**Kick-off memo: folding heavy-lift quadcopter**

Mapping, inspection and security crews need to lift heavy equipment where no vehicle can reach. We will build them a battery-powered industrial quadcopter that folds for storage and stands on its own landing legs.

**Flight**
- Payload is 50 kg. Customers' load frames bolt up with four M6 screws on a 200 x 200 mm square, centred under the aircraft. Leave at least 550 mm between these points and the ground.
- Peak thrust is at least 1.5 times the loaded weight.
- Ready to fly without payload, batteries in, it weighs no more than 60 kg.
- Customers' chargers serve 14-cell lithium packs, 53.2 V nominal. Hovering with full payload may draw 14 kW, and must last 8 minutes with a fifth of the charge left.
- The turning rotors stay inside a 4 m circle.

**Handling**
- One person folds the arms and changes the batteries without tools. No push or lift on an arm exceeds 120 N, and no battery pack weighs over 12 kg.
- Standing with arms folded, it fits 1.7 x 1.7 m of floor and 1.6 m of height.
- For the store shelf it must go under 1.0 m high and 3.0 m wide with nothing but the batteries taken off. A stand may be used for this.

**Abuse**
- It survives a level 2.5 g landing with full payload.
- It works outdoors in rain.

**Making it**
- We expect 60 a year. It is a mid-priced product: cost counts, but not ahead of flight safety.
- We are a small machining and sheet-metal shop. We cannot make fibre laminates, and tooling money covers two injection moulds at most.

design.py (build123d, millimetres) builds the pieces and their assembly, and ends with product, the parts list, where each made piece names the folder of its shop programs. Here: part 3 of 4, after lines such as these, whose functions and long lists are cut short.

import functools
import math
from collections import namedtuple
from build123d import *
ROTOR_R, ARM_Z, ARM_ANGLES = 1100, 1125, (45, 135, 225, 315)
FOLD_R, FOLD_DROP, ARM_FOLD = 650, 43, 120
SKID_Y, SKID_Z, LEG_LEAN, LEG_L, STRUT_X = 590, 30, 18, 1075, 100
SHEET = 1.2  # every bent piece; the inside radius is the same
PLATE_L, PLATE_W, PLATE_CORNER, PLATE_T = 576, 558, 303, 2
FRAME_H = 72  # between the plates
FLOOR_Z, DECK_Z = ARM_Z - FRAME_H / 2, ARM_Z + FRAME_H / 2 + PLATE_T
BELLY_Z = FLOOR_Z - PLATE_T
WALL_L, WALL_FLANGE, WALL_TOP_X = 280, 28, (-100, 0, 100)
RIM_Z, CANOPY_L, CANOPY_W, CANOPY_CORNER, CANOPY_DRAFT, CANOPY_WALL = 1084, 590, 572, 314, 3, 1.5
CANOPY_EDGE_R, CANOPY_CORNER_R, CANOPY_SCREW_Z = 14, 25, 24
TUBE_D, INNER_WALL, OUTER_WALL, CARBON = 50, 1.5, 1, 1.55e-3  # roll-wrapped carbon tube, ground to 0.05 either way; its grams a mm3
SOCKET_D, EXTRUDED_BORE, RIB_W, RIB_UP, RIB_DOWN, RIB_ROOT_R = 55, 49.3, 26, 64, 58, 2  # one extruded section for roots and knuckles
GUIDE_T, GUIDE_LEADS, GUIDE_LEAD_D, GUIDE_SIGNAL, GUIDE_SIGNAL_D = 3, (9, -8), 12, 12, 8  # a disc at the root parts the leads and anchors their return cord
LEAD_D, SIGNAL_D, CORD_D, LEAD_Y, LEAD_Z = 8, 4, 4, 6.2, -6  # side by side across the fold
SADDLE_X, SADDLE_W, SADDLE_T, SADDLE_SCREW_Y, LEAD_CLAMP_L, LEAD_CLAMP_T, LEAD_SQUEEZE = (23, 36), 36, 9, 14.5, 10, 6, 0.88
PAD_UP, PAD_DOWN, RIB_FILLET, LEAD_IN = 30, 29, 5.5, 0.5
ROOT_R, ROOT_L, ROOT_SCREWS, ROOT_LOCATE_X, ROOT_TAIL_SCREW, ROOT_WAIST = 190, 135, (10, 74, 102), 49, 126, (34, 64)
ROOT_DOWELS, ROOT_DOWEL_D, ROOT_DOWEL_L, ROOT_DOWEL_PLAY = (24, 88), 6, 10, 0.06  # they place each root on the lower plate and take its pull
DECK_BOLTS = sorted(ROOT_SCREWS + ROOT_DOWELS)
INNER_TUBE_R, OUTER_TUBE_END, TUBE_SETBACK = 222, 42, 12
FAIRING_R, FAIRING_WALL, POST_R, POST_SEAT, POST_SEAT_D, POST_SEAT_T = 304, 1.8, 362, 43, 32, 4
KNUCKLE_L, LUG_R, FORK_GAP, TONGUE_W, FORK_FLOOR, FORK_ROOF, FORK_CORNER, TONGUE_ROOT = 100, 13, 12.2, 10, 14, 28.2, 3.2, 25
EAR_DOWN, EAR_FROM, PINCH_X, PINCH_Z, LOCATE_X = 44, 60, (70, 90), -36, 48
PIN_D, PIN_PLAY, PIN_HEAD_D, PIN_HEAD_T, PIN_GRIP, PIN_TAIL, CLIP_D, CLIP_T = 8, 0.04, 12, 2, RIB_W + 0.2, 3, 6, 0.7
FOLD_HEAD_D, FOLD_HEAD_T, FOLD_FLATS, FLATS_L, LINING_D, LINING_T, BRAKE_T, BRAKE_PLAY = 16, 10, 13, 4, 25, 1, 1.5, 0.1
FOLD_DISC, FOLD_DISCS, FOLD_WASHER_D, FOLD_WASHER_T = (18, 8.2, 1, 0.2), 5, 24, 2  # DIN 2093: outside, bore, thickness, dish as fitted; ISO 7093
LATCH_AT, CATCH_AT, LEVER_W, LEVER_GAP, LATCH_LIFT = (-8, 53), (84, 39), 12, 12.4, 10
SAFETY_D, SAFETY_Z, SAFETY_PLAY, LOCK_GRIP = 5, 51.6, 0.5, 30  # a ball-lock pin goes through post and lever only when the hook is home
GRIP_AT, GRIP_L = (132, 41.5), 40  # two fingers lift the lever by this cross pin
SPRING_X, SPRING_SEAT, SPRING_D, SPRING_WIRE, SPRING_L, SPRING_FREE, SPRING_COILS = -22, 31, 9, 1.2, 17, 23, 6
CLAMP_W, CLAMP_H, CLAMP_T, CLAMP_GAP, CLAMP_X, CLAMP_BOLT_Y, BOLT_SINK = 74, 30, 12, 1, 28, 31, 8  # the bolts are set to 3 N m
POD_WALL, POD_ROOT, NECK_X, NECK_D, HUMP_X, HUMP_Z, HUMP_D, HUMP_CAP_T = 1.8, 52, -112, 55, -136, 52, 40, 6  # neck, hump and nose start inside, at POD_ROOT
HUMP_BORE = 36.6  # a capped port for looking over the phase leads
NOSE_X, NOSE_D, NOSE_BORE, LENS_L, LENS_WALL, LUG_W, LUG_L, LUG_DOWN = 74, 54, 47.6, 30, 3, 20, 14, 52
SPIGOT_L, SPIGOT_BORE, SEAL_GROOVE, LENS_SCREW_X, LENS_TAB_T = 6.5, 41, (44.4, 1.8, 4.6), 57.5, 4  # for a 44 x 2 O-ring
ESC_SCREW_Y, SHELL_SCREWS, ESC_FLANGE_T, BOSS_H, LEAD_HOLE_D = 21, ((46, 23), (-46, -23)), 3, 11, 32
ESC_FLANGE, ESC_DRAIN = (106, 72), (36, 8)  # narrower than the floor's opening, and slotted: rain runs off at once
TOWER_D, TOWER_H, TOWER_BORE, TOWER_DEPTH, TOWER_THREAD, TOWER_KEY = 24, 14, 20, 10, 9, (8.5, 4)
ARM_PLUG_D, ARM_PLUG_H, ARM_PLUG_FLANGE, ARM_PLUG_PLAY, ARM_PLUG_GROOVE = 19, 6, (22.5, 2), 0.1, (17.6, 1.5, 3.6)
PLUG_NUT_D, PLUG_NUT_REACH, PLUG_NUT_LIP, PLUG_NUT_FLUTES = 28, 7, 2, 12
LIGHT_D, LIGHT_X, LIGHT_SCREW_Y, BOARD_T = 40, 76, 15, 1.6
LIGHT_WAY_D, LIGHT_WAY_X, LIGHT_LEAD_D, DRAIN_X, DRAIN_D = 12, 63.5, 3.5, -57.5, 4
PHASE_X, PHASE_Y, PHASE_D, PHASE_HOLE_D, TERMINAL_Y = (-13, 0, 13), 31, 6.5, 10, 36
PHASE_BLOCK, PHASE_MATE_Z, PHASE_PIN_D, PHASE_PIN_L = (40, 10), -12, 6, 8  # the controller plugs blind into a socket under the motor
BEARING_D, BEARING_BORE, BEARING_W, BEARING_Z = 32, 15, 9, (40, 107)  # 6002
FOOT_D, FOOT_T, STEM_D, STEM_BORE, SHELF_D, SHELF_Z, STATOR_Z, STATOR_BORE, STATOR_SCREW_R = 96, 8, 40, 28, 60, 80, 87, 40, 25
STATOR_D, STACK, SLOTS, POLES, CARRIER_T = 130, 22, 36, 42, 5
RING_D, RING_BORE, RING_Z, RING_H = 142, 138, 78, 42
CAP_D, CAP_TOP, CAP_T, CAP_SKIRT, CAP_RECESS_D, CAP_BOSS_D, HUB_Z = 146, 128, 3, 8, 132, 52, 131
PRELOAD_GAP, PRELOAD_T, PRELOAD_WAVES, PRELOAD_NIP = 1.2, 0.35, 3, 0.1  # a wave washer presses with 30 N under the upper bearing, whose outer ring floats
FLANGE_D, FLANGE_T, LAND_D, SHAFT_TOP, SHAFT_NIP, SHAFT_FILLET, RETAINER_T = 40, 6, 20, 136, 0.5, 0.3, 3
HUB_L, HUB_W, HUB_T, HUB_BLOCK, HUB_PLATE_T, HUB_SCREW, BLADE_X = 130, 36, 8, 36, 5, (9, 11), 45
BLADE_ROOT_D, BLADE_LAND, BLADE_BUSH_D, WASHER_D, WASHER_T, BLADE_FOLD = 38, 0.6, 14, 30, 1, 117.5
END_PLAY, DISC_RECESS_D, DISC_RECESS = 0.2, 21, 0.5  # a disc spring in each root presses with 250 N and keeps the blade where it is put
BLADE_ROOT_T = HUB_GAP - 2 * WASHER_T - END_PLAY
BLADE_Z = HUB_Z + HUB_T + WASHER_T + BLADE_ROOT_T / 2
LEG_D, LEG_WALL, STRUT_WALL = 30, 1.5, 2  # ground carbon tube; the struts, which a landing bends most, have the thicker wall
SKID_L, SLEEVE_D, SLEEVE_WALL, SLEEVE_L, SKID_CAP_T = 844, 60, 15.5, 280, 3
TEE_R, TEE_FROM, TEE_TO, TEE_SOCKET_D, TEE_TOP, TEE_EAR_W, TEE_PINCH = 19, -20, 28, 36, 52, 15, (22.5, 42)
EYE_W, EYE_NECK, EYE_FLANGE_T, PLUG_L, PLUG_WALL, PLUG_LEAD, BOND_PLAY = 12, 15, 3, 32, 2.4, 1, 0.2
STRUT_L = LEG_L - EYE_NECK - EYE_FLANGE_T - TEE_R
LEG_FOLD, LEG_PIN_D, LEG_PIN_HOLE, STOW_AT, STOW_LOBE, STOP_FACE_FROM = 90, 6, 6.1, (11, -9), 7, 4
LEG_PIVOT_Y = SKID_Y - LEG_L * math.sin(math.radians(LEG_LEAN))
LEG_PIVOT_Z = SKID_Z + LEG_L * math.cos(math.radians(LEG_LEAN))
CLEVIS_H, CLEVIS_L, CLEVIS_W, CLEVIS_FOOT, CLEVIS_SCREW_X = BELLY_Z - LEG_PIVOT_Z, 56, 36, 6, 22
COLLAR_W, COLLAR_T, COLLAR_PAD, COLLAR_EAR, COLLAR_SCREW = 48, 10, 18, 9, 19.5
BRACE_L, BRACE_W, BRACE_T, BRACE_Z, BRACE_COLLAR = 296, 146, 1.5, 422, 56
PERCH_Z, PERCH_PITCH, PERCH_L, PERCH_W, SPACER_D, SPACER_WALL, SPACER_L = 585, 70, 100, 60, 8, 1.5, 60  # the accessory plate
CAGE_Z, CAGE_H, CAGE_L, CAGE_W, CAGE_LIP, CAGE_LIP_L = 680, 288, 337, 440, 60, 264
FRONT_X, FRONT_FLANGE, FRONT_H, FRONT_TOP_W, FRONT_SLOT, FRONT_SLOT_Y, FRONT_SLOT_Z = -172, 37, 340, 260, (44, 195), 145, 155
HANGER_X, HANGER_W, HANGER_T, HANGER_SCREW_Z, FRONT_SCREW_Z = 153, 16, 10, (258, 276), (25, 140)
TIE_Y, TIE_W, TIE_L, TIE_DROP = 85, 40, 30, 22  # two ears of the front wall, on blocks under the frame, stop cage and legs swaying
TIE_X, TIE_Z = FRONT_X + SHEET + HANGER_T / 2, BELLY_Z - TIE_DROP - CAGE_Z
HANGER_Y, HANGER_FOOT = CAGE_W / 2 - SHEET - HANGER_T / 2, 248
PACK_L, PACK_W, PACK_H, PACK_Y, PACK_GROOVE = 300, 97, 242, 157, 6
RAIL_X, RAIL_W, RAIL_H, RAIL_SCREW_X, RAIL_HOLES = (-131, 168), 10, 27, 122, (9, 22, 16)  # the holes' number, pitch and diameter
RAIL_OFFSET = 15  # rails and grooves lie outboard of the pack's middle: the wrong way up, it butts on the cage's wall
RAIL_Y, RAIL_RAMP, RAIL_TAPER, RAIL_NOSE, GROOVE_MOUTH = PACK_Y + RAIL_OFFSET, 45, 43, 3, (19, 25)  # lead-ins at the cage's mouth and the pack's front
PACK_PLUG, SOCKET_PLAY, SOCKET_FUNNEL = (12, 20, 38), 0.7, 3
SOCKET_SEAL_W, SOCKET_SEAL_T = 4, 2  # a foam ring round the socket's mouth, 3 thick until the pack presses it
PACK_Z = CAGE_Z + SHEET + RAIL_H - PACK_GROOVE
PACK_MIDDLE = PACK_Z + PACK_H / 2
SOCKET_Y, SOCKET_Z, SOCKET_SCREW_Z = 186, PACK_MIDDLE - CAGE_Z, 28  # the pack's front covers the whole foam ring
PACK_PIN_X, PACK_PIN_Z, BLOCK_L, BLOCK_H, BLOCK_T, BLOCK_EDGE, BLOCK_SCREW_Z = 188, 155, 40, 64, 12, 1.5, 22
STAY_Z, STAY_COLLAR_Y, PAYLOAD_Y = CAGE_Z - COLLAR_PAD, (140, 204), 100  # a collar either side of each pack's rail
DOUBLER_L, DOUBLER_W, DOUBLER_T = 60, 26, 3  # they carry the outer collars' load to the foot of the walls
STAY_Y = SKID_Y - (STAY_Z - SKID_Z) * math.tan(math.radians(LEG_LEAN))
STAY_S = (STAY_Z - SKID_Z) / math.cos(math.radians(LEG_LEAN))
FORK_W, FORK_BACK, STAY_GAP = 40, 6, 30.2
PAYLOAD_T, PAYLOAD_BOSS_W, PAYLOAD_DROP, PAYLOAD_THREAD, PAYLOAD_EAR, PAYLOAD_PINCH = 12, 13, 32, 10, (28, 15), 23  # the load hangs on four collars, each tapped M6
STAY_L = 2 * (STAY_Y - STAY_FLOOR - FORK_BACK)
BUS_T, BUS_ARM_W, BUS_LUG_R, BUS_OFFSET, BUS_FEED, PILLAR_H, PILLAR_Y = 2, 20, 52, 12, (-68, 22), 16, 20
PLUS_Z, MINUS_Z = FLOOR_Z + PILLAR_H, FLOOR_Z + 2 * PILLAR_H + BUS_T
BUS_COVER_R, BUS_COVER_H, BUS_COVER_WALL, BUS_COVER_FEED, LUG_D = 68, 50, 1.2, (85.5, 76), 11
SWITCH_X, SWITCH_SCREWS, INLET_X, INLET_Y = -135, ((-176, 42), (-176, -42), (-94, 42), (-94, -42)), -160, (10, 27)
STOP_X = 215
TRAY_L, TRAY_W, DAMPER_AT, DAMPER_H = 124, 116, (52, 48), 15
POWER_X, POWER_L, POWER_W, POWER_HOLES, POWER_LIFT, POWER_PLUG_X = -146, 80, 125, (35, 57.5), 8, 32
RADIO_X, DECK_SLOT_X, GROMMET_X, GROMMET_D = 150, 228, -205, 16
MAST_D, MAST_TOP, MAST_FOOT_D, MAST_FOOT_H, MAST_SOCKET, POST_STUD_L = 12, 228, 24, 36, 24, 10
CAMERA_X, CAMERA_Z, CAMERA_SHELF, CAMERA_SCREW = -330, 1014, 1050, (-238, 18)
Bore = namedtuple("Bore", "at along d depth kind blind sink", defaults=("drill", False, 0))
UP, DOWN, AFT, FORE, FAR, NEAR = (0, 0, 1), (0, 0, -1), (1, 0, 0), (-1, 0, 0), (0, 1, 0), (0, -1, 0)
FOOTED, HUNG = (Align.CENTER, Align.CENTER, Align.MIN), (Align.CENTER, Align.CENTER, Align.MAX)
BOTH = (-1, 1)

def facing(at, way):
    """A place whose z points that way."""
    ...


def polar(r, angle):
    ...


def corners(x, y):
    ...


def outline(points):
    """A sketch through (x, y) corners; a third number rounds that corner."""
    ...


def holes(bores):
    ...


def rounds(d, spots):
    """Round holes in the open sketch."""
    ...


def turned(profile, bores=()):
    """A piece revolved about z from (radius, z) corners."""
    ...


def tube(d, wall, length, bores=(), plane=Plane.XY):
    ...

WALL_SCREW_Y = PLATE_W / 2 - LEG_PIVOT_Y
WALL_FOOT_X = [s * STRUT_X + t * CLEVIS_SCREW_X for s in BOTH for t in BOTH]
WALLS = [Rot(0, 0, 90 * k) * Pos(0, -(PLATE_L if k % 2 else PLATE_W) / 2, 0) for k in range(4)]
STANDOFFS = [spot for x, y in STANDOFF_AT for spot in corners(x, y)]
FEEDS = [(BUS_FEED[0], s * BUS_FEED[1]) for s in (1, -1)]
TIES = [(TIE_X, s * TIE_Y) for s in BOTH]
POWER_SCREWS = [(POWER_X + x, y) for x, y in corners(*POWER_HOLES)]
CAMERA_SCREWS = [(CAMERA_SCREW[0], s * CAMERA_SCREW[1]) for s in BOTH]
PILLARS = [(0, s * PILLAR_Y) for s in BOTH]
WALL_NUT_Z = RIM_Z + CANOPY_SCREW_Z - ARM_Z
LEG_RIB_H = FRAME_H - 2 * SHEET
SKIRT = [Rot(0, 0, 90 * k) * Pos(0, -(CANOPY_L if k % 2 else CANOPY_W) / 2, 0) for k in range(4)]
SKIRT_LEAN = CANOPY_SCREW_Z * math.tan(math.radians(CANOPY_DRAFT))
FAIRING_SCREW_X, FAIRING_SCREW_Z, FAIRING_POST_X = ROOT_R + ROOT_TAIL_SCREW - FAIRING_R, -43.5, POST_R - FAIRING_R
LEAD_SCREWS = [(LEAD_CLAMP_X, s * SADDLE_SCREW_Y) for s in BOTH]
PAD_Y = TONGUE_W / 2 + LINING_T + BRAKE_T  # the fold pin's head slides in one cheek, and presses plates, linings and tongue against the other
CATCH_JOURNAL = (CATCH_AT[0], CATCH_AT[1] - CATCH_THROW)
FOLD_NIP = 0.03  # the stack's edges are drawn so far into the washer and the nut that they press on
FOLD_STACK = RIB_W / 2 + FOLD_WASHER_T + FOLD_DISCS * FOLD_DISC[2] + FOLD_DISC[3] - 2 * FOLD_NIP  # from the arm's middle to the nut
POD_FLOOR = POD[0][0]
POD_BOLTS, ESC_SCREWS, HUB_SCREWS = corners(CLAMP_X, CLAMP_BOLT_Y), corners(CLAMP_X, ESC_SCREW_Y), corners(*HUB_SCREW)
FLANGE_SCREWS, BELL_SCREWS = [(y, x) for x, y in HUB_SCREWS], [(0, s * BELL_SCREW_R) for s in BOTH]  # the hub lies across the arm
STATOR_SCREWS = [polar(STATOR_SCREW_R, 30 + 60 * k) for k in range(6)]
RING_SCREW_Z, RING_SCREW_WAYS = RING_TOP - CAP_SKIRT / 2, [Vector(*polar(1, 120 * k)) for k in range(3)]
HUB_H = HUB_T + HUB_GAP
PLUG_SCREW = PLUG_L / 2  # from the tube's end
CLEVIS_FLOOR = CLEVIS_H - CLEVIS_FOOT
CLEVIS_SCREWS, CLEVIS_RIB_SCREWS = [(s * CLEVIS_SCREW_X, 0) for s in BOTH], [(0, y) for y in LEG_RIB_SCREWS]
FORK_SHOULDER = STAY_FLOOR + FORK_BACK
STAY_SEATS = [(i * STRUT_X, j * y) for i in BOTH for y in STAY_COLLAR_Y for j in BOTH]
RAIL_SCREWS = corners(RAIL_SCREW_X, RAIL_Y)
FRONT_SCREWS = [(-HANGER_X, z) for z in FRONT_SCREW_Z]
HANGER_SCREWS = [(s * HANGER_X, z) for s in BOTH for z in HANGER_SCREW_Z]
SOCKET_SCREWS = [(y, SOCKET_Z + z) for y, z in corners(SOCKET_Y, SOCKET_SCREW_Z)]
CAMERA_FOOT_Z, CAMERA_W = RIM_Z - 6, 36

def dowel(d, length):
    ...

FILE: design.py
def make_stator():
    """Laminations and coils on a pierced disc carrier, with the phase terminals below."""
    r = STATOR_D / 2
    with BuildPart() as piece:
        with BuildSketch():
            Circle(45)
            with PolarLocations(r - 11, SLOTS):
                Rectangle(21, 3.5)
            with PolarLocations(r - 1.2, SLOTS):
                Rectangle(2, 9.4)
            Circle(41, mode=Mode.SUBTRACT)
        extrude(amount=STACK)
        with BuildSketch(Plane.XY.offset(-6)):
            with PolarLocations(54, SLOTS):
                Rectangle(14, 7.4)
        extrude(amount=STACK + 12)
        with BuildSketch():
            Circle(42)
            rounds(STATOR_BORE, [(0, 0)])
            rounds(4.5, STATOR_SCREWS)
            rounds(11, [polar(31, 60 * k) for k in range(6)])
        extrude(amount=CARRIER_T)
        with Locations((0, TERMINAL_Y, 0)):
            Box(36, 10, 10, align=HUNG)
    return piece.part


def make_magnet_ring():
    with BuildPart() as piece:
        add(tube(RING_D, (RING_D - RING_BORE) / 2, RING_H))
        with BuildSketch(Plane.XY.offset(STATOR_Z - RING_Z - 1)):
            with PolarLocations(STATOR_D / 2 + 2.6, POLES):
                Rectangle(3.8, 8)
        extrude(amount=STACK + 2)
        holes([Bore(out * RING_D / 2 + (0, 0, RING_SCREW_Z - RING_Z), -out, 3.2, 3) for out in RING_SCREW_WAYS])
    return piece.part


def keyed_round(play):
    """The tip of the arm's plug, or its socket: one flat keys them."""
    with BuildSketch() as sketch:
        Circle((TOWER_BORE - play) / 2)
        split(bisect_by=Plane.YZ.offset(TOWER_KEY[0] - play), keep=Keep.BOTTOM)
    return sketch.sketch


def make_speed_controller():
    """Hangs from its flange, fins down; on top are the tower for the arm's plug and three phase pins."""
    with BuildPart() as piece:
        with BuildSketch():
            RectangleRounded(*ESC_FLANGE, 12)
            with Locations((0, 1 - PHASE_Y)):
                SlotOverall(*ESC_DRAIN, mode=Mode.SUBTRACT)
            rounds(4.5, ESC_SCREWS)
            rounds(4, SHELL_SCREWS)
        extrude(amount=-ESC_FLANGE_T)
        with Locations((0, 0, -ESC_FLANGE_T)):
            Box(84, 48, 9, align=HUNG)
            with GridLocations(0, 7.5, 1, 7):
                Box(84, 3, 20, align=HUNG)
        holes([Bore((x, y, -ESC_FLANGE_T), DOWN, 8.6, 20) for x, y in ESC_SCREWS])
        Cylinder(TOWER_D / 2, TOWER_H, align=FOOTED)
        holes([Bore((0, 0, TOWER_H), DOWN, TOWER_BORE, TOWER_DEPTH - TOWER_KEY[1], sink=LEAD_IN)])
        extrude(Plane.XY.offset(TOWER_H - TOWER_DEPTH) * keyed_round(0), amount=TOWER_KEY[1], mode=Mode.SUBTRACT)
        with Locations((0, PHASE_Y, 0)):
            Box(*PHASE_BLOCK, CLAMP_H + PHASE_MATE_Z, align=FOOTED)
        with Locations(*[(x, PHASE_Y, CLAMP_H + PHASE_MATE_Z) for x in PHASE_X]):
            add(dowel(PHASE_PIN_D, PHASE_PIN_L))
    return piece.part


def make_arm_plug():
    """From the tower's mouth; its leads are potted in its top."""
    r, top, (flange, thick), (groove, near, far) = (TOWER_BORE - ARM_PLUG_PLAY) / 2, ARM_PLUG_D / 2, ARM_PLUG_FLANGE, ARM_PLUG_GROOVE
    key = TOWER_KEY[1] - TOWER_DEPTH + LEAD_IN
    with BuildPart() as piece:
        add(turned([(0, key), (r, key), (r, -far), (groove / 2, -far), (groove / 2, -near), (r, -near), (r, 0), (flange / 2, 0), (flange / 2, thick),
                    (top, thick), (top, ARM_PLUG_H), (0, ARM_PLUG_H)]))
        extrude(Plane.XY.offset(key) * keyed_round(ARM_PLUG_PLAY), amount=TOWER_KEY[1], dir=DOWN)
    return piece.part


def make_plug_nut():
    """From the tower's mouth; its lip bears on the plug's flange."""
    r, lip, seat = PLUG_NUT_D / 2, ARM_PLUG_D / 2 + 0.2, ARM_PLUG_FLANGE[1]
    with BuildPart() as piece:
        add(turned([(TOWER_D / 2, -PLUG_NUT_REACH), (r, -PLUG_NUT_REACH), (r, seat + PLUG_NUT_LIP), (lip, seat + PLUG_NUT_LIP), (lip, seat), (TOWER_D / 2, seat)]))
        with PolarLocations(r + 1, PLUG_NUT_FLUTES):
            Cylinder(1.6, 4 * PLUG_NUT_REACH, mode=Mode.SUBTRACT)
    return piece.part


def make_phase_socket():
    """In the pod's coordinates; its three necks are bonded in the motor's foot."""
    with BuildPart() as piece:
        with Locations((0, PHASE_Y, CLAMP_H)):
            Box(*PHASE_BLOCK, CLAMP_H - PHASE_MATE_Z, align=HUNG)
        with Locations(*[(x, PHASE_Y, CLAMP_H) for x in PHASE_X]):
            Cylinder((PHASE_HOLE_D - BOND_PLAY) / 2, FOOT_T, align=FOOTED)
        holes([Bore((x, PHASE_Y, PHASE_MATE_Z), UP, PHASE_PIN_D + 0.1, PHASE_PIN_L + 1, sink=1.5) for x in PHASE_X])
    return piece.part


def make_hump_cap():
    """Two ribs grip in the bore."""
    r, rib = HUMP_BORE / 2 - 0.3, HUMP_BORE / 2 + 0.3
    return turned([(0, HUMP_CAP_T), (HUMP_D / 2, HUMP_CAP_T, 5), (HUMP_D / 2, 0), (r, 0), (r, -1), (rib, -1), (r, -3.5), (rib, -3.5), (r, -HUMP_CAP_T),
                   (r - 2, -HUMP_CAP_T), (r - 2, 3), (0, 3)])


def make_antenna():
    return turned([(0, -POST_STUD_L), (5, -POST_STUD_L), (5, 0), (15, 0), (15, 14), (14, 16), (14, 84, 4), (0, 84)])


def make_blanking_plug():
    return turned([(0, -POST_STUD_L), (5, -POST_STUD_L), (5, 0), (9, 0), (9, 2, 1), (0, 2)])


def make_satellite_puck():
    """From the mast's top."""
    return turned([(MAST_D / 2 + 0.05, -14), (10, -14), (22, -4), (39, 4), (39, 12, 2), (30, 17, 10), (0, 18), (0, 0), (MAST_D / 2 + 0.05, 0)])


def make_pack():
    """About its middle; plug, grooves and lock lug lie on its +y side, and it goes into the other bay turned over."""
    lug, eye = CAGE_W / 2 + BLOCK_T - LOCK_GRIP - PACK_Y, PACK_PIN_Z - SOCKET_Z
    half = [(-PACK_L / 2, GROOVE_MOUTH[0] / 2), (GROOVE_MOUTH[1] - PACK_L / 2, (RAIL_W + 1) / 2), (PACK_L / 2, (RAIL_W + 1) / 2)]
    with BuildPart() as piece:
        Box(PACK_L, PACK_W, PACK_H)
        fillet(piece.edges().filter_by(Axis.X), 6)
        with BuildSketch(*[Plane((0, RAIL_OFFSET, s * PACK_H / 2)) for s in BOTH]):
            add(outline([(x, -y) for x, y in half] + half[::-1]))
        extrude(amount=PACK_GROOVE, both=True, mode=Mode.SUBTRACT)
        with Locations((0, PACK_W / 2, 0)):
            Box(110, 4, 70, mode=Mode.SUBTRACT)
        with Locations((0, PACK_W / 2 - 2, 0)):
            Box(60, 3, 10)
        with BuildSketch(Plane.XZ):  # handle
            with Locations((PACK_L / 2, 0)):
                RectangleRounded(76, 140, 16)
                RectangleRounded(56, 116, 8, mode=Mode.SUBTRACT)
        extrude(amount=10, both=True)
        with BuildSketch(Plane.XZ.offset(-lug)):
            with Locations((PACK_PIN_X - 25, 0)):
                RectangleRounded(74, 2 * eye + 24, 12)
            rounds(PIN_D + 0.3, [(PACK_PIN_X, s * eye) for s in BOTH])
        extrude(amount=-12)
        with Locations((-PACK_L / 2, SOCKET_Y - PACK_Y, 0)):
            Box(*PACK_PLUG, align=(Align.MAX, Align.CENTER, Align.CENTER))
        chamfer(piece.faces().sort_by(Axis.X)[0].edges(), 1.5)
    return piece.part


SOCKET_DEPTH = -PACK_L / 2 - FRONT_X - SHEET - SOCKET_SEAL_T


def make_pack_socket():
    """Along x from the front wall. Its contacts float 2 mm either way in the housing; they are drawn as one with it"""
    depth, width, height = PACK_PLUG
    with BuildPart() as piece:
        Box(SOCKET_DEPTH, 36, 72, align=(Align.MIN, Align.CENTER, Align.CENTER))
        with BuildSketch(Plane.YZ.offset(SOCKET_DEPTH)):
            Rectangle(width + 2 * SOCKET_PLAY, height + 2 * SOCKET_PLAY)
        extrude(amount=SOCKET_SEAL_T - depth - 0.5, mode=Mode.SUBTRACT)
        chamfer(piece.faces().sort_by(Axis.X)[-1].inner_wires()[0].edges(), SOCKET_FUNNEL)
        holes([Bore((0, 0, s * SOCKET_SCREW_Z), AFT, 4, 12) for s in BOTH])
    return piece.part

def make_power_switch():
    """In the frame's plan, from the lower plate: pack inlets below, a plus and a minus blade toward the bus bars."""
    with BuildPart() as piece:
        with BuildSketch():
            with Locations((SWITCH_X, 0)):
                RectangleRounded(98, 100, 6)
        extrude(amount=44)
        with Locations((INLET_X, 0, 0)):
            Box(20, 70, 12, align=HUNG)
        for side, top in ((1, PLUS_Z - FLOOR_Z), (-1, MINUS_Z - FLOOR_Z)):
            with Locations((BUS_FEED[0] - 6, side * BUS_FEED[1], top)):
                Box(28, 22, 10, align=HUNG)
            holes([Bore((BUS_FEED[0], side * BUS_FEED[1], top), DOWN, 8, 10)])
        holes([Bore((x, y, 0), UP, 4, 12) for x, y in SWITCH_SCREWS])
    return piece.part


@functools.cache
def pillar(d, across, height):
    """A stud below and a tapped hole above."""
    return turned([(0, -2 * d), (d / 2, -2 * d), (d / 2, 0), (across / 2, 0), (across / 2, height), (d / 2, height), (d / 2, height - 2 * d), (0, height - 2 * d)])


def make_cable_lug():
    with BuildPart() as piece:
        with BuildSketch():
            with Locations((5, 0)):
                SlotCenterToCenter(10, 11)
            rounds(5.3, [(0, 0)])
        extrude(amount=2)
        with Locations(facing((10, 0, 5), AFT)):
            Cylinder(LUG_D / 2, 16, align=FOOTED)
    return piece.part


def make_stop_button():
    """Its head stands on z = 0 inside a guard collar; its M16 barrel goes through the plate."""
    return turned([(0, -28), (6, -28), (6, -20), (8, -20), (8, 0), (18, 0), (18, 16), (16, 16), (16, 4), (6, 4), (6, 8), (13, 8), (13, 14, 4), (0, 14)])


def grommet(d, bore, grip):
    r, lip = d / 2, d / 8
    return turned([(bore / 2, -1.5), (r + lip, -1.5), (r + lip, 0), (r, 0), (r, grip), (r + lip / 2, grip), (r, grip + 1.5), (bore / 2, grip + 1.5)])


def make_tube_grommet():
    """As it sits in the outer tube's underside, about the tube's axis."""
    with BuildPart() as piece:
        add(tube(LEAD_HOLE_D + 4, 3.5, TUBE_D, plane=Plane.YX))
        add(tube(TUBE_D + 3, OUTER_WALL + 3, 2 * TUBE_D, plane=Plane.YZ.offset(-TUBE_D)), mode=Mode.INTERSECT)
        add(tube(TUBE_D, OUTER_WALL, 2 * TUBE_D, [Bore((0, 0, 0), DOWN, LEAD_HOLE_D, TUBE_D)], Plane.YZ.offset(-TUBE_D)), mode=Mode.SUBTRACT)
    return piece.part


def cased_unit(length, width, height):
    """A bought unit in its case, with a row of sockets along each long side."""
    with BuildPart() as piece:
        with BuildSketch():
            RectangleRounded(length, width, 5)
        extrude(amount=height)
        chamfer(piece.faces().sort_by(Axis.Z)[-1].edges(), 1.5)
        with Locations((0, 0, height / 2)):
            with GridLocations(14, width, int(length // 16), 2):
                Box(10, 4, 6)
    return piece.part


def make_camera():
    """About its two side screws, looking to -x."""
    with BuildPart() as piece:
        Box(30, CAMERA_W, 32)
        fillet(piece.edges().filter_by(Axis.X), 5)
        with Locations(facing((-15, 0, 0), FORE)):
            add(turned([(0, 0), (9, 0), (9, 6), (12, 8), (12, 17), (10, 17), (10, 15), (0, 16)]))
        holes([Bore((0, s * CAMERA_W / 2, 0), (0, -s, 0), 3, 7) for s in BOTH])
    return piece.part


def make_video_sender():
    with BuildPart() as piece:
        Box(44, 44, 36, align=FOOTED)
        fillet(piece.edges(), 5)
        with Locations(Pos(16, 13, 32) * Rot(0, -16, 0)):  # the antenna stands aside, so that a key reaches the canopy's front screw
            add(turned([(0, 0), (4, 0), (4, 22), (6.5, 26), (6.5, 70, 3), (0, 70)]))
    return piece.part


# ---------------------------------------------------------------- where everything stands
def at(frames, *spots):
    return [frame * spot for frame in frames for spot in spots]


def laid(origin, x, z):
    return Plane(origin, x, z).location


def spots(points, z, way=UP):
    return [facing((x, y, z), way) for x, y in points]


ARMS = [Pos(0, 0, ARM_Z) * Rot(0, 0, angle) for angle in ARM_ANGLES]
ROOTS, FOLDS, PODS = at(ARMS, Pos(ROOT_R, 0, 0)), at(ARMS, Pos(FOLD_R, 0, 0)), at(ARMS, Pos(ROTOR_R, 0, 0))
POSTS = at(ARMS, Pos(POST_R, 0, POST_SEAT))
TOWERS = at(PODS, Pos(0, 0, TOWER_H - CLAMP_H))
NOSES = at(PODS, laid((NOSE_X, 0, 0), FAR, AFT))
HUBS = at(PODS, Pos(0, 0, HUB_Z) * Rot(0, 0, 90))
BLADES = at(HUBS, *[Rot(0, 0, turn) * Pos(BLADE_X, 0, BLADE_Z - HUB_Z) for turn in (0, 180)])
SIDES = [Rot(0, 0, 0), Rot(0, 0, 180)]
LEGS = at(SIDES, Pos(0, -SKID_Y, SKID_Z) * Rot(-LEG_LEAN, 0, 0))
STRUTS = at(LEGS, *[Pos(s * STRUT_X, 0, 0) for s in BOTH])
CLEVISES = at(SIDES, *[Pos(s * STRUT_X, -LEG_PIVOT_Y, LEG_PIVOT_Z) for s in BOTH])
FORKS = at(SIDES, *[Pos(s * STRUT_X, -STAY_Y, STAY_Z) for s in BOTH])
PAYLOAD_COLLARS = [Pos(x, y, STAY_Z) * Rot(-90, 0, 0) for x, y in corners(STRUT_X, PAYLOAD_Y)]
BRACE_COLLARS = at(STRUTS, *[Pos(0, 0, BRACE_Z + s * BRACE_COLLAR) * Rot(0, 0, 180) for s in BOTH])
PERCH_COLLARS = at(STRUTS[1::2], *[Pos(0, 0, PERCH_Z + s * PERCH_PITCH / 2) * Rot(0, 0, -90) for s in BOTH])
STAY_COLLARS = [Pos(x, y, STAY_Z) * Rot(90, 0, 0) for x, y in STAY_SEATS]
DOUBLED = [abs(y) == STAY_COLLAR_Y[1] for _, y in STAY_SEATS]
STAYS = [Pos(s * STRUT_X, -STAY_L / 2, STAY_Z) * Rot(0, 0, 90) for s in BOTH]
SIDE_WALLS = [Pos(0, 0, ARM_Z) * wall for wall in WALLS]
WALL_NUT_X = [WALL_TOP_X if k % 2 else WALL_TOP_X[1:2] for k in range(4)]  # over the legs, the upper plate's other screws go into the ribs
LEG_RIBS = at(CLEVISES, Pos(0, 0, CLEVIS_H + PLATE_T + SHEET))
SKIRTS = [Pos(0, 0, RIM_Z) * side for side in SKIRT]
LEANING = Rot(90 - CANOPY_DRAFT, 0, 0)
BARS = [Pos(0, 0, PLUS_Z), Pos(0, 0, MINUS_Z + BUS_T) * Rot(180, 0, 0)]
LUGS = at(ARMS, Pos(BUS_LUG_R, BUS_OFFSET, PLUS_Z + BUS_T - ARM_Z), Pos(BUS_LUG_R, -BUS_OFFSET, MINUS_Z + BUS_T - ARM_Z))
BLOCKS = [laid((PACK_PIN_X, s * CAGE_W / 2, CAGE_Z + PACK_PIN_Z), (-s, 0, 0), (0, s, 0)) for s in BOTH]
TRAY_Z, POWER_Z = DECK_Z + DAMPER_H, DECK_Z + POWER_LIFT


def collar_screws(collars, grip):
    return at(collars, *[facing((s * COLLAR_SCREW, COLLAR_PAD + grip, 0), FAR) for s in BOTH])


def cage_screws(points, skin):
    return [facing((x, s * (CAGE_W / 2 + skin), CAGE_Z + z), (0, s, 0)) for s in BOTH for x, z in points]


PLACES = {
    "Lower plate": [Pos(0, 0, BELLY_Z)],
    "Belly cover": at(SIDES, Pos(0, 0, FLOOR_Z)),
    "Tail cover": [Pos(0, 0, FLOOR_Z) * Rot(0, 0, -90)],
    "Upper plate": [Pos(0, 0, DECK_Z - PLATE_T)],
    "Standoff": spots(STANDOFFS, FLOOR_Z),
    "Standoff screw": spots(STANDOFFS, BELLY_Z, DOWN) + spots(STANDOFFS, DECK_Z),
    "Side wall": SIDE_WALLS,
    "Wall nut": at(SIDE_WALLS, *[Pos(x, WALL_SCREW_Y, SHEET - FRAME_H / 2) for x in WALL_FOOT_X])
                + [wall * facing((x, WALL_SCREW_Y, FRAME_H / 2 - SHEET), DOWN) for wall, row in zip(SIDE_WALLS, WALL_NUT_X) for x in row],
    "Wall screw": at(SIDE_WALLS[1::2], *[facing((x, WALL_SCREW_Y, BELLY_Z - ARM_Z), DOWN) for x in WALL_FOOT_X])
                  + [wall * Pos(x, WALL_SCREW_Y, DECK_Z - ARM_Z) for wall, row in zip(SIDE_WALLS, WALL_NUT_X) for x in row],
    "Leg rib": LEG_RIBS,
    "Rib screw": at(LEG_RIBS, Pos(0, 0, LEG_RIB_H + SHEET + PLATE_T)),
    "Rib bolt": at(CLEVISES, *spots(CLEVIS_RIB_SCREWS, CLEVIS_FLOOR, DOWN)),
    "Canopy nut": at(SIDE_WALLS, facing((0, SHEET, WALL_NUT_Z), FAR)),
    "Canopy gasket": at(SIDE_WALLS, laid((0, 0, WALL_NUT_Z), AFT, NEAR)),
    "Canopy": [Pos(0, 0, RIM_Z)],
    "Canopy strap": at(SKIRTS[::2], LEANING),
    "Nose strap": at(SKIRTS[3:], LEANING),
    "Strap pad": at(SKIRTS[::2] + SKIRTS[3:], LEANING * Pos(0, 0, SHEET)),
    "Root trim": [Pos(0, 0, RIM_Z) * Rot(0, 0, angle + 90) * Pos(0, -CANOPY_CORNER, 0) * LEANING for angle in ARM_ANGLES],
    "Canopy screw": [side * facing((0, SKIRT_LEAN - 0.2 - (0 if k == 1 else 2 * SHEET), CANOPY_SCREW_Z), NEAR) for k, side in enumerate(SKIRTS)],
    "Root socket": ROOTS,
    "Root dowel": at(ROOTS, *[Pos(x, 0, BELLY_Z - ARM_Z - 0.5) for x in ROOT_DOWELS]),
    "Root screw": at(ROOTS, *[facing((x, 0, BELLY_Z - ARM_Z), DOWN) for x in ROOT_SCREWS]),
    "Deck bolt": at(ROOTS, *[Pos(x, 0, DECK_Z - ARM_Z) for x in DECK_BOLTS]),
    "Root locating screw": at(ROOTS, *[facing((ROOT_LOCATE_X, 0, s * PAD_UP), (0, 0, s)) for s in BOTH]),
    "Cable guide": at(ARMS, laid((INNER_TUBE_R - GUIDE_T, 0, 0), FAR, AFT)),
    "Inner guide": at(FOLDS, Rot(0, 0, 180)),
    "Outer guide": FOLDS,
    "Lead clamp": FOLDS,
    "Saddle screw": at(FOLDS, *spots(LEAD_SCREWS, LEAD_Z + LEAD_CLAMP_T)),
    "Root fairing": at(ARMS, Pos(FAIRING_R, 0, 0)),
    "Fairing screw": at(ROOTS, facing((ROOT_TAIL_SCREW, 0, FAIRING_SCREW_Z), DOWN)),
    "Radio antenna": POSTS[1::2],
    "Blanking plug": POSTS[2:3],
    "Mast foot": POSTS[:1],
    "Bulkhead nut": at(POSTS, facing((0, 0, -POST_SEAT_T), DOWN)),
    "Mast": at(POSTS[:1], Pos(0, 0, MAST_FOOT_H - MAST_SOCKET)),
    "Satellite puck": at(POSTS[:1], Pos(0, 0, MAST_TOP - POST_SEAT)),
    "Inner tube": at(ARMS, Pos(INNER_TUBE_R, 0, 0)),
    "Outer tube": at(FOLDS, Pos(TUBE_SETBACK, 0, 0)),
    "Inner knuckle": FOLDS,
    "Outer knuckle": FOLDS,
    "Inner pinch screw": at(FOLDS, *[facing((-x, RIB_W / 2, PINCH_Z), FAR) for x in PINCH_X]),
    "Outer pinch screw": at(FOLDS, *[facing((x, RIB_W / 2, PINCH_Z), FAR) for x in PINCH_X]),
    "Inner locating screw": at(FOLDS, Pos(-LOCATE_X, 0, PAD_UP)),
    "Outer locating screw": at(FOLDS, Pos(LOCATE_X, 0, PAD_UP)),
    "Hinge bush": at(FOLDS, facing((0, 0, -FOLD_DROP), FAR)),
    "Friction washer": at(FOLDS, *[facing((0, s * TONGUE_W / 2, -FOLD_DROP), (0, s, 0)) for s in BOTH]),
    "Brake plate": at(FOLDS, *[laid((0, s * (PAD_Y - BRAKE_T), -FOLD_DROP), AFT, (0, s, 0)) for s in BOTH]),
    "Fold pin": at(FOLDS, laid((0, PAD_Y, -FOLD_DROP), AFT, FAR)),
    "Fold washer": at(FOLDS, facing((0, -RIB_W / 2, -FOLD_DROP), NEAR)),
    "Fold spring": at(FOLDS, *[facing((0, k * FOLD_DISC[2] - FOLD_STACK - FOLD_NIP, -FOLD_DROP), FAR) for k in range(FOLD_DISCS)]),
    "Fold nut": at(FOLDS, facing((0, -FOLD_STACK, -FOLD_DROP), NEAR)),
    "Catch pin": at(FOLDS, laid((CATCH_JOURNAL[0], -LEVER_GAP / 2, CATCH_JOURNAL[1]), UP, FAR)),
    "Catch nut": at(FOLDS, facing((CATCH_JOURNAL[0], -RIB_W / 2, CATCH_JOURNAL[1]), NEAR)),
    "Safety pin": at(FOLDS, facing((CATCH_AT[0], RIB_W / 2, SAFETY_Z), FAR)),
    "Hinge pin": at(FOLDS, laid((LATCH_AT[0], RIB_W / 2, LATCH_AT[1]), DOWN, FAR)) + at(CLEVISES, laid((RIB_W / 2, 0, 0), UP, AFT)),
    "Grip pin": at(FOLDS, facing((GRIP_AT[0], -GRIP_L / 2, GRIP_AT[1]), FAR)),
    "Latch lever": FOLDS,
    "Latch spring": at(FOLDS, Pos(SPRING_X, 0, SPRING_SEAT)),
    "Pod shell": PODS,
    "Tube insert": at(PODS, *[facing((s * CLAMP_X, 0, 0), AFT) for s in BOTH]),
    "Pod clamp": at(PODS, *[Pos(s * CLAMP_X, 0, 0) for s in BOTH]),
    "Pod cap": at(PODS, *[Pos(s * CLAMP_X, 0, 0) * Rot(180, 0, 0) for s in BOTH]),
    "Pod dowel": at(PODS, *[Pos(s * CLAMP_X, 0, TUBE_D / 2 - OUTER_WALL) for s in BOTH]),
    "Tube grommet": PODS,
    "Light grommet": at(PODS, facing((LIGHT_WAY_X, 0, 0), AFT)),
    "Pod bolt": at(PODS, *spots(POD_BOLTS, BOLT_SINK - CLAMP_H, DOWN)),
    "Speed controller": at(PODS, Pos(0, 0, -CLAMP_H)),
    "Arm plug": TOWERS,
    "Plug seal": at(TOWERS, Pos(0, 0, -sum(ARM_PLUG_GROOVE[1:]) / 2)),
    "Plug nut": TOWERS,
    "Controller screw": at(PODS, *spots(ESC_SCREWS, -CLAMP_H - ESC_FLANGE_T, DOWN)),
    "Shell screw": at(PODS, *spots(SHELL_SCREWS, -CLAMP_H - ESC_FLANGE_T, DOWN)),
    "Hump cap": at(PODS, facing((HUMP_X, 0, HUMP_Z), FORE)),
    "Light board": at(NOSES, Pos(0, 0, LIGHT_X - NOSE_X)),
    "Light screw": at(NOSES, *[Pos(s * LIGHT_SCREW_Y, 0, LIGHT_X - NOSE_X + BOARD_T) for s in BOTH]),
    "Lens seal": at(NOSES, Pos(0, 0, -sum(SEAL_GROOVE[1:]) / 2)),
    "Lens": NOSES,
    "Lens screw": at(PODS, facing((LENS_SCREW_X, 0, POD_FLOOR - LENS_TAB_T), DOWN)),
    "Motor base": PODS,
    "Phase socket": PODS,
    "Bearing outer ring": at(PODS, *[Pos(0, 0, z) for z in BEARING_Z]),
    "Bearing inner ring": at(PODS, *[Pos(0, 0, z) for z in BEARING_Z]),
    "Preload washer": at(PODS, Pos(0, 0, BEARING_Z[1] - PRELOAD_GAP - PRELOAD_NIP)),
    "Stator": at(PODS, Pos(0, 0, STATOR_Z)),
    "Stator screw": at(PODS, *spots(STATOR_SCREWS, STATOR_Z + CARRIER_T)),
    "Bearing sleeve": at(PODS, Pos(0, 0, BEARING_Z[0] + BEARING_W)),
    "Motor shaft": PODS,
    "Shaft retainer": at(PODS, Pos(0, 0, BEARING_Z[0] - RETAINER_T)),
    "Retainer screw": at(PODS, facing((0, 0, BEARING_Z[0] - RETAINER_T), DOWN)),
    "Rotor cap": PODS,
    "Bell screw": at(PODS, *spots(BELL_SCREWS, HUB_Z)),
    "Magnet ring": at(PODS, Pos(0, 0, RING_Z)),
    "Ring screw": at(PODS, *[facing(out * RING_D / 2 + (0, 0, RING_SCREW_Z), out) for out in RING_SCREW_WAYS]),
    "Hub": HUBS,
    "Hub plate": at(HUBS, Pos(0, 0, HUB_H)),
    "Hub screw": at(HUBS, *spots(HUB_SCREWS, HUB_H + HUB_PLATE_T)),
    "Right blade": BLADES[0:2] + BLADES[4:6],
    "Left blade": BLADES[2:4] + BLADES[6:8],
    "Blade bush": BLADES,
    "Blade washer": at(BLADES, Pos(0, 0, -BLADE_ROOT_T / 2 - WASHER_T), Pos(0, 0, BLADE_ROOT_T / 2 + END_PLAY)),
    "Disc spring": at(BLADES, Pos(0, 0, BLADE_ROOT_T / 2 - DISC_RECESS)),
    "Blade screw": at(BLADES, Pos(0, 0, HUB_Z + HUB_H + HUB_PLATE_T - BLADE_Z)),
    "Blade nut": at(BLADES, facing((0, 0, HUB_Z - BLADE_Z), DOWN)),
    "Leg clevis": CLEVISES,
    "Clevis screw": at(CLEVISES, *spots(CLEVIS_SCREWS, CLEVIS_FLOOR, DOWN)),
    "Strut": at(STRUTS, Pos(0, 0, TEE_R)),
    "Pin sleeve": at(STRUTS, facing((0, 0, STAY_S), AFT)),
    "Strut eye": at(STRUTS, Pos(0, 0, LEG_L)),
    "Eye screw": at(STRUTS, facing((0, LEG_D / 2, TEE_R + STRUT_L - PLUG_SCREW), FAR)),
    "Skid tee": STRUTS,
    "Tee pinch screw": at(STRUTS, facing((TEE_PINCH[0], -TEE_EAR_W / 2, TEE_PINCH[1]), NEAR)),
    "Skid screw": at(STRUTS, Pos(0, 0, TEE_R)),
    "Skid": at(LEGS, Pos(-SKID_L / 2, 0, 0)),
    "Skid sleeve": at(LEGS, *[facing((s * (SKID_L / 2 + SKID_CAP_T), 0, 0), (-s, 0, 0)) for s in BOTH]),
    "Skid cap": at(LEGS, *[facing((s * SKID_L / 2, 0, 0), (s, 0, 0)) for s in BOTH]),
    "Collar": BRACE_COLLARS + PERCH_COLLARS + STAY_COLLARS,
    "Brace": at(LEGS, laid((0, -COLLAR_PAD, BRACE_Z), AFT, NEAR)),
    "Brace screw": collar_screws(BRACE_COLLARS, BRACE_T),
    "Spacer": collar_screws(PERCH_COLLARS, 0),
    "Accessory plate": at(LEGS, laid((STRUT_X + COLLAR_PAD + SPACER_L, 0, PERCH_Z), FAR, AFT)),
    "Accessory screw": collar_screws(PERCH_COLLARS, SPACER_L + BRACE_T),
    "Stay": STAYS,
    "Floor doubler": [Pos(x, y, CAGE_Z + SHEET) for (x, y), doubled in zip(STAY_SEATS, DOUBLED) if doubled],
    "Stay screw": [screw for collar, doubled in zip(STAY_COLLARS, DOUBLED) for screw in collar_screws([collar], SHEET + DOUBLER_T * doubled)],
    "Stay fork": FORKS,
    "Leg pin": [fork * facing((s * FORK_W / 2, 0, 0), (s, 0, 0)) for fork, s in zip(FORKS, BOTH * 2)],
    "Fork screw": at(FORKS, facing((0, FORK_SHOULDER + PLUG_SCREW, -LEG_D / 2), DOWN)),
    "Payload collar": PAYLOAD_COLLARS,
    "Payload pinch screw": at(PAYLOAD_COLLARS, facing((PAYLOAD_PINCH, PAYLOAD_EAR[1] / 2, 0), FAR)),
    "Lock pin": at(BLOCKS, Pos(0, 0, BLOCK_T)),
    "Cage tub": [Pos(0, 0, CAGE_Z)],
    "Cage front": [Pos(0, 0, CAGE_Z)],
    "Cage hanger": spots(corners(HANGER_X, HANGER_Y), CAGE_Z + HANGER_FOOT),
    "Tie block": [Pos(x, y, BELLY_Z - TIE_L) * Rot(0, 0, -90) for x, y in TIES],
    "Hanger screw": spots(corners(HANGER_X, HANGER_Y) + TIES, FLOOR_Z),
    "Cage screw": cage_screws(HANGER_SCREWS[:2], SHEET) + cage_screws(HANGER_SCREWS[2:], 0) + spots([(FRONT_X, y) for _, y in TIES], CAGE_Z + TIE_Z, FORE),
    "Front screw": cage_screws(FRONT_SCREWS, SHEET),
    "Cage nut": [facing((x, s * (CAGE_W / 2 - SHEET), CAGE_Z + z), (0, -s, 0)) for s in BOTH for x, z in FRONT_SCREWS],
    "Pack rail": [Pos(0, s * RAIL_Y, CAGE_Z + z) * Rot(turn, 0, 0) for z, turn in ((SHEET, 0), (CAGE_H - SHEET, 180)) for s in BOTH],
    "Rail screw": spots(RAIL_SCREWS, CAGE_Z, DOWN) + spots(RAIL_SCREWS, CAGE_Z + CAGE_H),
    "Latch block": BLOCKS,
    "Block screw": at(BLOCKS, *[facing((0, s * BLOCK_SCREW_Z, -SHEET), DOWN) for s in BOTH]),
    "Pack socket": [Pos(FRONT_X + SHEET, s * SOCKET_Y, CAGE_Z + SOCKET_Z) for s in BOTH],
    "Socket gasket": [Pos(-PACK_L / 2 - SOCKET_SEAL_T, s * SOCKET_Y, CAGE_Z + SOCKET_Z) for s in BOTH],
    "Socket screw": [facing((FRONT_X, y, CAGE_Z + z), FORE) for y, z in SOCKET_SCREWS],
    "Pack": [Pos(0, -PACK_Y, PACK_MIDDLE) * Rot(180, 0, 0), Pos(0, PACK_Y, PACK_MIDDLE)],
    "Power switch": [Pos(0, 0, FLOOR_Z)],
    "Switch screw": spots(SWITCH_SCREWS, BELLY_Z, DOWN),
    "Bus pillar": spots(PILLARS, FLOOR_Z) + spots(PILLARS, PLUS_Z + BUS_T),
    "Pillar nut": spots(PILLARS, BELLY_Z, DOWN),
    "Bus bar": BARS,
    "Bus cover": [Pos(0, 0, FLOOR_Z)],
    "Pillar screw": spots(PILLARS, MINUS_Z + BUS_T + 2),
    "Feed screw": [Pos(*feed, z + BUS_T) for feed, z in zip(FEEDS, (PLUS_Z, MINUS_Z))],
    "Lug nut": at(LUGS, facing((0, 0, -BUS_T), DOWN)),
    "Cable lug": LUGS,
    "Lug screw": at(LUGS, Pos(0, 0, 2)),
    "Stop button": [facing((STOP_X, 0, BELLY_Z), DOWN)],
    "Stop nut": [Pos(STOP_X, 0, FLOOR_Z)],
    "Grommet": [Pos(GROMMET_X, 0, BELLY_Z)],
    "Damper": spots(corners(*DAMPER_AT), DECK_Z),
    "Board pillar": spots(POWER_SCREWS, DECK_Z),
    "Deck nut": spots(corners(*DAMPER_AT) + POWER_SCREWS, DECK_Z - PLATE_T, DOWN),
    "Controller tray": [Pos(0, 0, TRAY_Z)],
    "Power board": [Pos(POWER_X, 0, POWER_Z)],
    "Deck screw": spots(corners(*DAMPER_AT), TRAY_Z + SHEET) + spots(POWER_SCREWS, POWER_Z + BOARD_T),
    "Flight controller": [Pos(0, 0, TRAY_Z + SHEET)],
    "Radio": [Pos(RADIO_X, 0, DECK_Z)],
    "Camera mount": [Pos(0, 0, 0)],
    "Mount washer": spots(CAMERA_SCREWS, CAMERA_FOOT_Z, DOWN),
    "Mount screw": spots(CAMERA_SCREWS, CAMERA_FOOT_Z - 0.8, DOWN),
    "Mount nut": spots(CAMERA_SCREWS, FLOOR_Z),
    "Camera": [Pos(CAMERA_X, 0, CAMERA_Z)],
    "Camera screw": [facing((CAMERA_X, s * (CAMERA_W / 2 + 3.2), CAMERA_Z), (0, s, 0)) for s in BOTH],
    "Video sender": [Pos(CAMERA_X + 5, 0, CAMERA_SHELF)],
}
PLACES["Hinge clip"] = at(PLACES["Hinge pin"], Pos(0, 0, -PIN_GRIP - CLIP_T - 0.025))


def placed(name, shape):
    return [place * shape for place in PLACES[name]]


def named(name, start=0, count=None):
    """The names of a piece's copies, from that one on."""
    return [f"{name}-{n + 1}" for n in range(len(PLACES[name]))][start:][:count]


def share(name, k, among=4):
    """The copies of a piece that belong to arm, leg or blade k."""
    count = len(PLACES[name]) // among
    return named(name, k * count, count)


def one(name, k):
    return f"{name}-{k + 1}"


def blade_name(n):
    return one("Left blade" if n // 2 % 2 else "Right blade", n // 4 * 2 + n % 2)


def point(frame, p=(0, 0, 0)):
    return [round(v, 3) for v in (frame * Pos(*p)).position]


def way(frame, v):
    return [round(c, 5) for c in ((frame * Pos(*v)).position - frame.position).normalized()]


WORLD = Pos(0, 0, 0)
LATCH_PINS, LEG_PINS = 0, 4  # the first of each among the hinge pins and their clips


def wall_nuts(k):
    """Those in the lower and those in the upper flange."""
    feet = len(WALL_FOOT_X)
    return named("Wall nut", feet * k, feet), named("Wall nut", 4 * feet + sum(map(len, WALL_NUT_X[:k])), len(WALL_NUT_X[k]))


# ---------------------------------------------------------------- what moves
def bodies():
    outer = ["Outer knuckle", "Outer tube", "Outer pinch screw", "Outer locating screw", "Hinge bush", "Friction washer", "Catch pin", "Catch nut", "Tube insert", "Pod shell",
             "Pod clamp", "Pod cap", "Pod dowel", "Tube grommet", "Light grommet", "Preload washer", "Pod bolt", "Speed controller", "Arm plug", "Controller screw", "Shell screw",
             "Hump cap", "Light board", "Light screw", "Lens seal", "Lens", "Lens screw", "Motor base", "Phase socket", "Bearing outer ring", "Stator", "Stator screw",
             "Outer guide", "Lead clamp", "Saddle screw", "Plug seal", "Plug nut"]
    rotor = ["Bearing inner ring", "Bearing sleeve", "Motor shaft", "Shaft retainer", "Retainer screw", "Rotor cap", "Bell screw", "Magnet ring", "Hub", "Hub plate", "Hub screw",
             "Ring screw", "Blade washer", "Blade screw", "Blade nut"]
    leg = ["Strut eye", "Eye screw", "Strut", "Pin sleeve", "Brace", "Brace screw", "Spacer", "Accessory plate", "Accessory screw", "Skid tee", "Tee pinch screw", "Skid screw",
           "Skid", "Skid sleeve", "Skid cap"]
    found = {"frame": ["Lower plate-1"]}
    for k in range(4):
        found[f"arm {k + 1}"] = [copy for name in outer for copy in share(name, k)]
        found[f"latch {k + 1}"] = [one("Latch lever", k), one("Grip pin", k)]
        found[f"safety pin {k + 1}"] = [one("Safety pin", k)]
        found[f"rotor {k + 1}"] = [copy for name in rotor for copy in share(name, k)]
    found |= {f"blade {n + 1}": [blade_name(n), one("Blade bush", n), one("Disc spring", n)] for n in range(8)}
    found |= {f"leg {k + 1}": [copy for name in leg for copy in share(name, k, 2)] + named("Collar", 4 * k, 4) + named("Collar", 8 + 2 * k, 2) for k in range(2)}
    found |= {f"lock pin {n + 1}": [pin] for n, pin in enumerate(named("Leg pin") + named("Lock pin"))}
    return found | {"pack 1": ["Pack-1"], "pack 2": ["Pack-2"]}


PIN_PULL, LEG_PULL, SAFETY_PULL, PACK_PULL = LOCK_GRIP + PIN_D - 6, FORK_W + LEG_PIN_D - 4, LOCK_GRIP + SAFETY_D - 6, 380
ARM_SHOWN, BLADE_STOW = 105, 82  # the blades are laid back along the arm before it is folded

def joints():
    found = []
    for k, (fold, pod) in enumerate(zip(FOLDS, PODS), 1):
        unpinned = {f"safety pin {k}": SAFETY_PULL}
        found += [{"name": f"latch {k}", "type": "hinge", "on": "frame", "moves": f"latch {k}", "at": point(fold, (LATCH_AT[0], 0, LATCH_AT[1])), "axis": way(fold, NEAR),
                   "range": [0, LATCH_LIFT], "after": unpinned},
                  {"name": f"fold {k}", "type": "hinge", "on": "frame", "moves": f"arm {k}", "at": point(fold, (0, 0, -FOLD_DROP)), "axis": way(fold, FAR),
                   "range": [0, ARM_FOLD], "after": unpinned | {f"latch {k}": LATCH_LIFT}, "holds_by": [f"Latch lever-{k}", f"Catch pin-{k}"]},
                  {"name": f"safety pin {k}", "type": "slide", "on": f"arm {k}", "moves": f"safety pin {k}", "at": point(fold, (CATCH_AT[0], RIB_W / 2, SAFETY_Z)),
                   "axis": way(fold, FAR), "range": [0, SAFETY_PULL], "comes_out": True},
                  {"name": f"rotor {k}", "type": "hinge", "on": f"arm {k}", "moves": f"rotor {k}", "at": point(pod, (0, 0, STATOR_Z)), "axis": UP}]
    found += [{"name": f"blade {n + 1}", "type": "hinge", "on": f"rotor {n // 2 + 1}", "moves": f"blade {n + 1}", "at": point(blade), "axis": UP,
               "range": [-BLADE_FOLD, BLADE_FOLD], "holds_by": [one("Disc spring", n), one("Blade washer", 2 * n + 1)]} for n, blade in enumerate(BLADES)]
    found += [{"name": f"lock pin {n + 1}", "type": "slide", "on": "frame", "moves": f"lock pin {n + 1}", "at": point(pin), "axis": way(pin, UP),
               "range": [0, LEG_PULL if n < 4 else PIN_PULL], "comes_out": True} for n, pin in enumerate(PLACES["Leg pin"] + PLACES["Lock pin"])]
    for k, leg in enumerate(LEGS):
        found += [{"name": f"leg {k + 1}", "type": "hinge", "on": "frame", "moves": f"leg {k + 1}", "at": point(leg, (0, 0, LEG_L)), "axis": way(leg, FORE),
                   "range": [0, LEG_FOLD], "after": {f"lock pin {2 * k + j}": LEG_PULL for j in (1, 2)},
                   "holds_by": [one("Leg pin", 2 * k), one("Pin sleeve", 2 * k)]},  # folded, the same pins hold it from the clevises' second holes
                  {"name": f"pack {k + 1}", "type": "slide", "on": "frame", "moves": f"pack {k + 1}", "at": [0, BOTH[k] * RAIL_Y, PACK_Z], "axis": AFT,
                   "range": [0, PACK_PULL], "comes_out": True, "after": {f"lock pin {5 + k}": PIN_PULL},
                   "holds_by": [one("Lock pin", k), one("Pack", k)]}]
    return found


def stops():
    found = []
    for k in range(1, 5):
        found += [{"joint": f"fold {k}", "at": end, "between": [f"Outer knuckle-{k}", f"Inner knuckle-{k}"]} for end in (0, ARM_FOLD)]
        found += [{"joint": f"latch {k}", "at": 0, "between": [f"Latch lever-{k}", f"Catch pin-{k}"]},
                  {"joint": f"latch {k}", "at": LATCH_LIFT, "between": [f"Latch lever-{k}", f"Inner knuckle-{k}"]}]
    found += [{"joint": f"blade {n + 1}", "at": s * BLADE_FOLD, "between": [blade_name(n), one("Hub", n // 2)]} for n in range(8) for s in BOTH]
    return found + [{"joint": f"leg {k + 1}", "at": end, "between": [one(name, 2 * k) for name in pair]}
                    for k in range(2) for end, pair in ((0, ("Strut", "Stay fork")), (LEG_FOLD, ("Strut eye", "Leg clevis")))]


STAY_OF_FORK = (0, 1, 1, 0)


def joins():
    found = [["Mast-1", "Mast foot-1", "glue"], ["Satellite puck-1", "Mast-1", "glue"], ["Grommet-1", "Lower plate-1", "snap"],
             *[[copy, "Canopy-1", "glue"] for copy in named("Canopy strap") + named("Nose strap") + named("Root trim")],
             *[[copy, "Lower plate-1", "glue"] for copy in named("Belly cover") + named("Tail cover")],
             *[[gasket, socket, "glue"] for gasket, socket in zip(named("Socket gasket"), named("Pack socket"))]]
    # These three stand on double-sided foam tape, which peels off for service
    found += [["Flight controller-1", "Controller tray-1", "glue"], ["Radio-1", "Upper plate-1", "glue"], ["Video sender-1", "Camera mount-1", "glue"]]
    four = [("Inner tube", "Root socket", "glue"), ("Root dowel", "Root socket", "press"), ("Bulkhead nut", "Root fairing", "glue"), ("Inner knuckle", "Inner tube", "clamp"),
            ("Outer knuckle", "Outer tube", "clamp"), ("Hinge bush", "Outer knuckle", "press"), ("Friction washer", "Outer knuckle", "glue"), ("Grip pin", "Latch lever", "press"),
            ("Tube insert", "Outer tube", "glue"), ("Pod clamp", "Outer tube", "clamp"), ("Pod cap", "Outer tube", "clamp"), ("Hump cap", "Pod shell", "press"),
            ("Phase socket", "Motor base", "glue"), ("Cable guide", "Root socket", "glue"), ("Tube grommet", "Outer tube", "snap"), ("Light grommet", "Pod shell", "snap"),
            ("Magnet ring", "Rotor cap", "glue"), ("Canopy nut", "Side wall", "press"), ("Canopy gasket", "Side wall", "glue"),
            ("Strut eye", "Strut", "glue"), ("Pin sleeve", "Strut", "glue"), ("Skid tee", "Strut", "clamp")]
    found += [[copy, one(base, k), how] for name, base, how in four for k in range(4) for copy in share(name, k)]
    found += [[copy, one("Skid", k), "glue"] for name in ("Skid tee", "Skid sleeve", "Skid cap") for k in range(2) for copy in share(name, k, 2)]
    found += [[one("Blade bush", n), blade_name(n), "glue"] for n in range(8)] + [[one("Hinge clip", n), one("Hinge pin", n), "snap"] for n in range(8)]
    found += [[copy, one("Side wall", k), "press"] for k in range(4) for row in wall_nuts(k) for copy in row]
    found += [[pad, base, "glue"] for pad, base in zip(named("Strap pad"), named("Canopy strap") + named("Nose strap"))]
    found += [[one("Bearing outer ring", 2 * k), one("Motor base", k), "press"] for k in range(4)]  # with retaining compound, as the base runs warm
    found += [[one("Lug nut", n), one("Bus bar", n % 2), "press"] for n in range(8)] + [[one("Collar", 12 + n), one("Stay", n // 4), "clamp"] for n in range(8)]
    found += [[one("Collar", n), one("Strut", n // 2), "clamp"] for n in range(8)] + [[one("Pod dowel", n), one("Pod clamp", n), "press"] for n in range(8)]
    for n in range(4):
        found += [[one("Collar", 8 + n), one("Strut", n // 2 * 2 + 1), "clamp"], [one("Stay fork", n), one("Stay", STAY_OF_FORK[n]), "glue"],
                  [one("Cage nut", n), "Cage tub-1", "press"], [one("Payload collar", n), one("Stay", n // 2), "clamp"]]
    return found


# ---------------------------------------------------------------- order of assembly
def put(copies, side=UP, travel=60, frame=WORLD):
    return {"put": [copies] if isinstance(copies, str) else copies, "from": way(frame, side), "travel": travel}


def led(copy, frame, *moves):
    return {"put": [copy], "path": [list(Vector(way(frame, move)) * Vector(move).length) for move in moves]}


def group(name, first, *steps):
    return {"group": name, "steps": [{"put": [first]}, *steps]}


def inner_arm_steps(k):
    arm, mine = ARMS[k], functools.partial(share, k=k)
    screws = mine("Root locating screw")
    post = ("Mast foot-1", "Radio antenna-1", "Blanking plug-1", "Radio antenna-2")[k]
    return [group(f"fairing {k + 1}", one("Root fairing", k), led(one("Bulkhead nut", k), arm, (0, 0, -20), (-80, 0, 0)), put(post, UP, 30)),
            group(f"inner arm {k + 1}", one("Root socket", k), put(mine("Root dowel"), DOWN, 20), put(mine("Cable guide"), AFT, 120, arm),
                  put(mine("Inner tube"), AFT, 120, arm), put(screws[0], DOWN, 20), put(screws[1], UP, 20),
                  put(f"@fairing {k + 1}", AFT, 350, arm), put(mine("Fairing screw"), DOWN, 20), put(mine("Inner knuckle"), AFT, 110, arm),
                  put(mine("Inner guide"), AFT, 70, arm), put(mine("Inner locating screw"), UP, 20), put(mine("Inner pinch screw"), FAR, 50, arm)),
            put(f"@inner arm {k + 1}", UP, 100), put(named("Root screw", 3 * k, 3), DOWN, 25)]


def wall_steps(k):
    """The legs' clevises and ribs hold the two side walls, screws of their own the other two."""
    lower, upper = wall_nuts(k)
    held = [put(named("Wall screw", k // 2 * 4, 4), DOWN, 25)] if k % 2 else [
        put(named("Leg clevis", k, 2), DOWN, 20), put(named("Clevis screw", 2 * k, 4), DOWN, 60), put(named("Leg rib", k, 2), FAR, 40, WALLS[k]), put(named("Rib bolt", 2 * k, 4), DOWN, 70)]
    return [group(f"wall {k + 1}", one("Side wall", k), put(lower, UP, 15), put(upper, DOWN, 15),
                  put(one("Canopy nut", k), FAR, 15, WALLS[k]), put(one("Canopy gasket", k), NEAR, 15, WALLS[k])), put(f"@wall {k + 1}", UP, 40), *held]


def outer_arm_steps(k):
    arm, mine = ARMS[k], functools.partial(share, k=k)
    linings, inserts = mine("Friction washer"), mine("Tube insert")
    return [group(f"guide {k + 1}", one("Outer guide", k), put(mine("Lead clamp"), AFT, 30, arm), put(mine("Saddle screw"), UP, 40)),
            group(f"outer arm {k + 1}", one("Outer knuckle", k), put(mine("Hinge bush"), FAR, 30, arm), put(linings[0], NEAR, 20, arm), put(linings[1], FAR, 20, arm),
                  put(mine("Catch pin"), FAR, 50, arm), put(mine("Catch nut"), NEAR, 20, arm), put(mine("Outer tube"), AFT, 110, arm), put(f"@guide {k + 1}", FORE, 70, arm),
                  put(mine("Outer locating screw"), UP, 20), put(mine("Outer pinch screw"), FAR, 50, arm), *[put(copy, AFT, 100, arm) for copy in inserts]),
            put(mine("Brake plate"), AFT, 35, arm), put(f"@outer arm {k + 1}", AFT, 50, arm), put(mine("Fold pin"), FAR, 50, arm),
            *[put(copy, NEAR, 25, arm) for copy in mine("Fold washer") + mine("Fold spring")[::-1] + mine("Fold nut")],
            group(f"lever {k + 1}", one("Latch lever", k), put(mine("Grip pin"), FAR, 40, arm)),
            put(mine("Latch spring"), UP, 40), put(f"@lever {k + 1}", (LATCH_AT[1] - CATCH_AT[1], 0, CATCH_AT[0] - LATCH_AT[0]), 40, arm),
            put(one("Hinge pin", LATCH_PINS + k), FAR, 50, arm), put(one("Hinge clip", LATCH_PINS + k), UP, 25), put(mine("Safety pin"), FAR, 50, arm)]
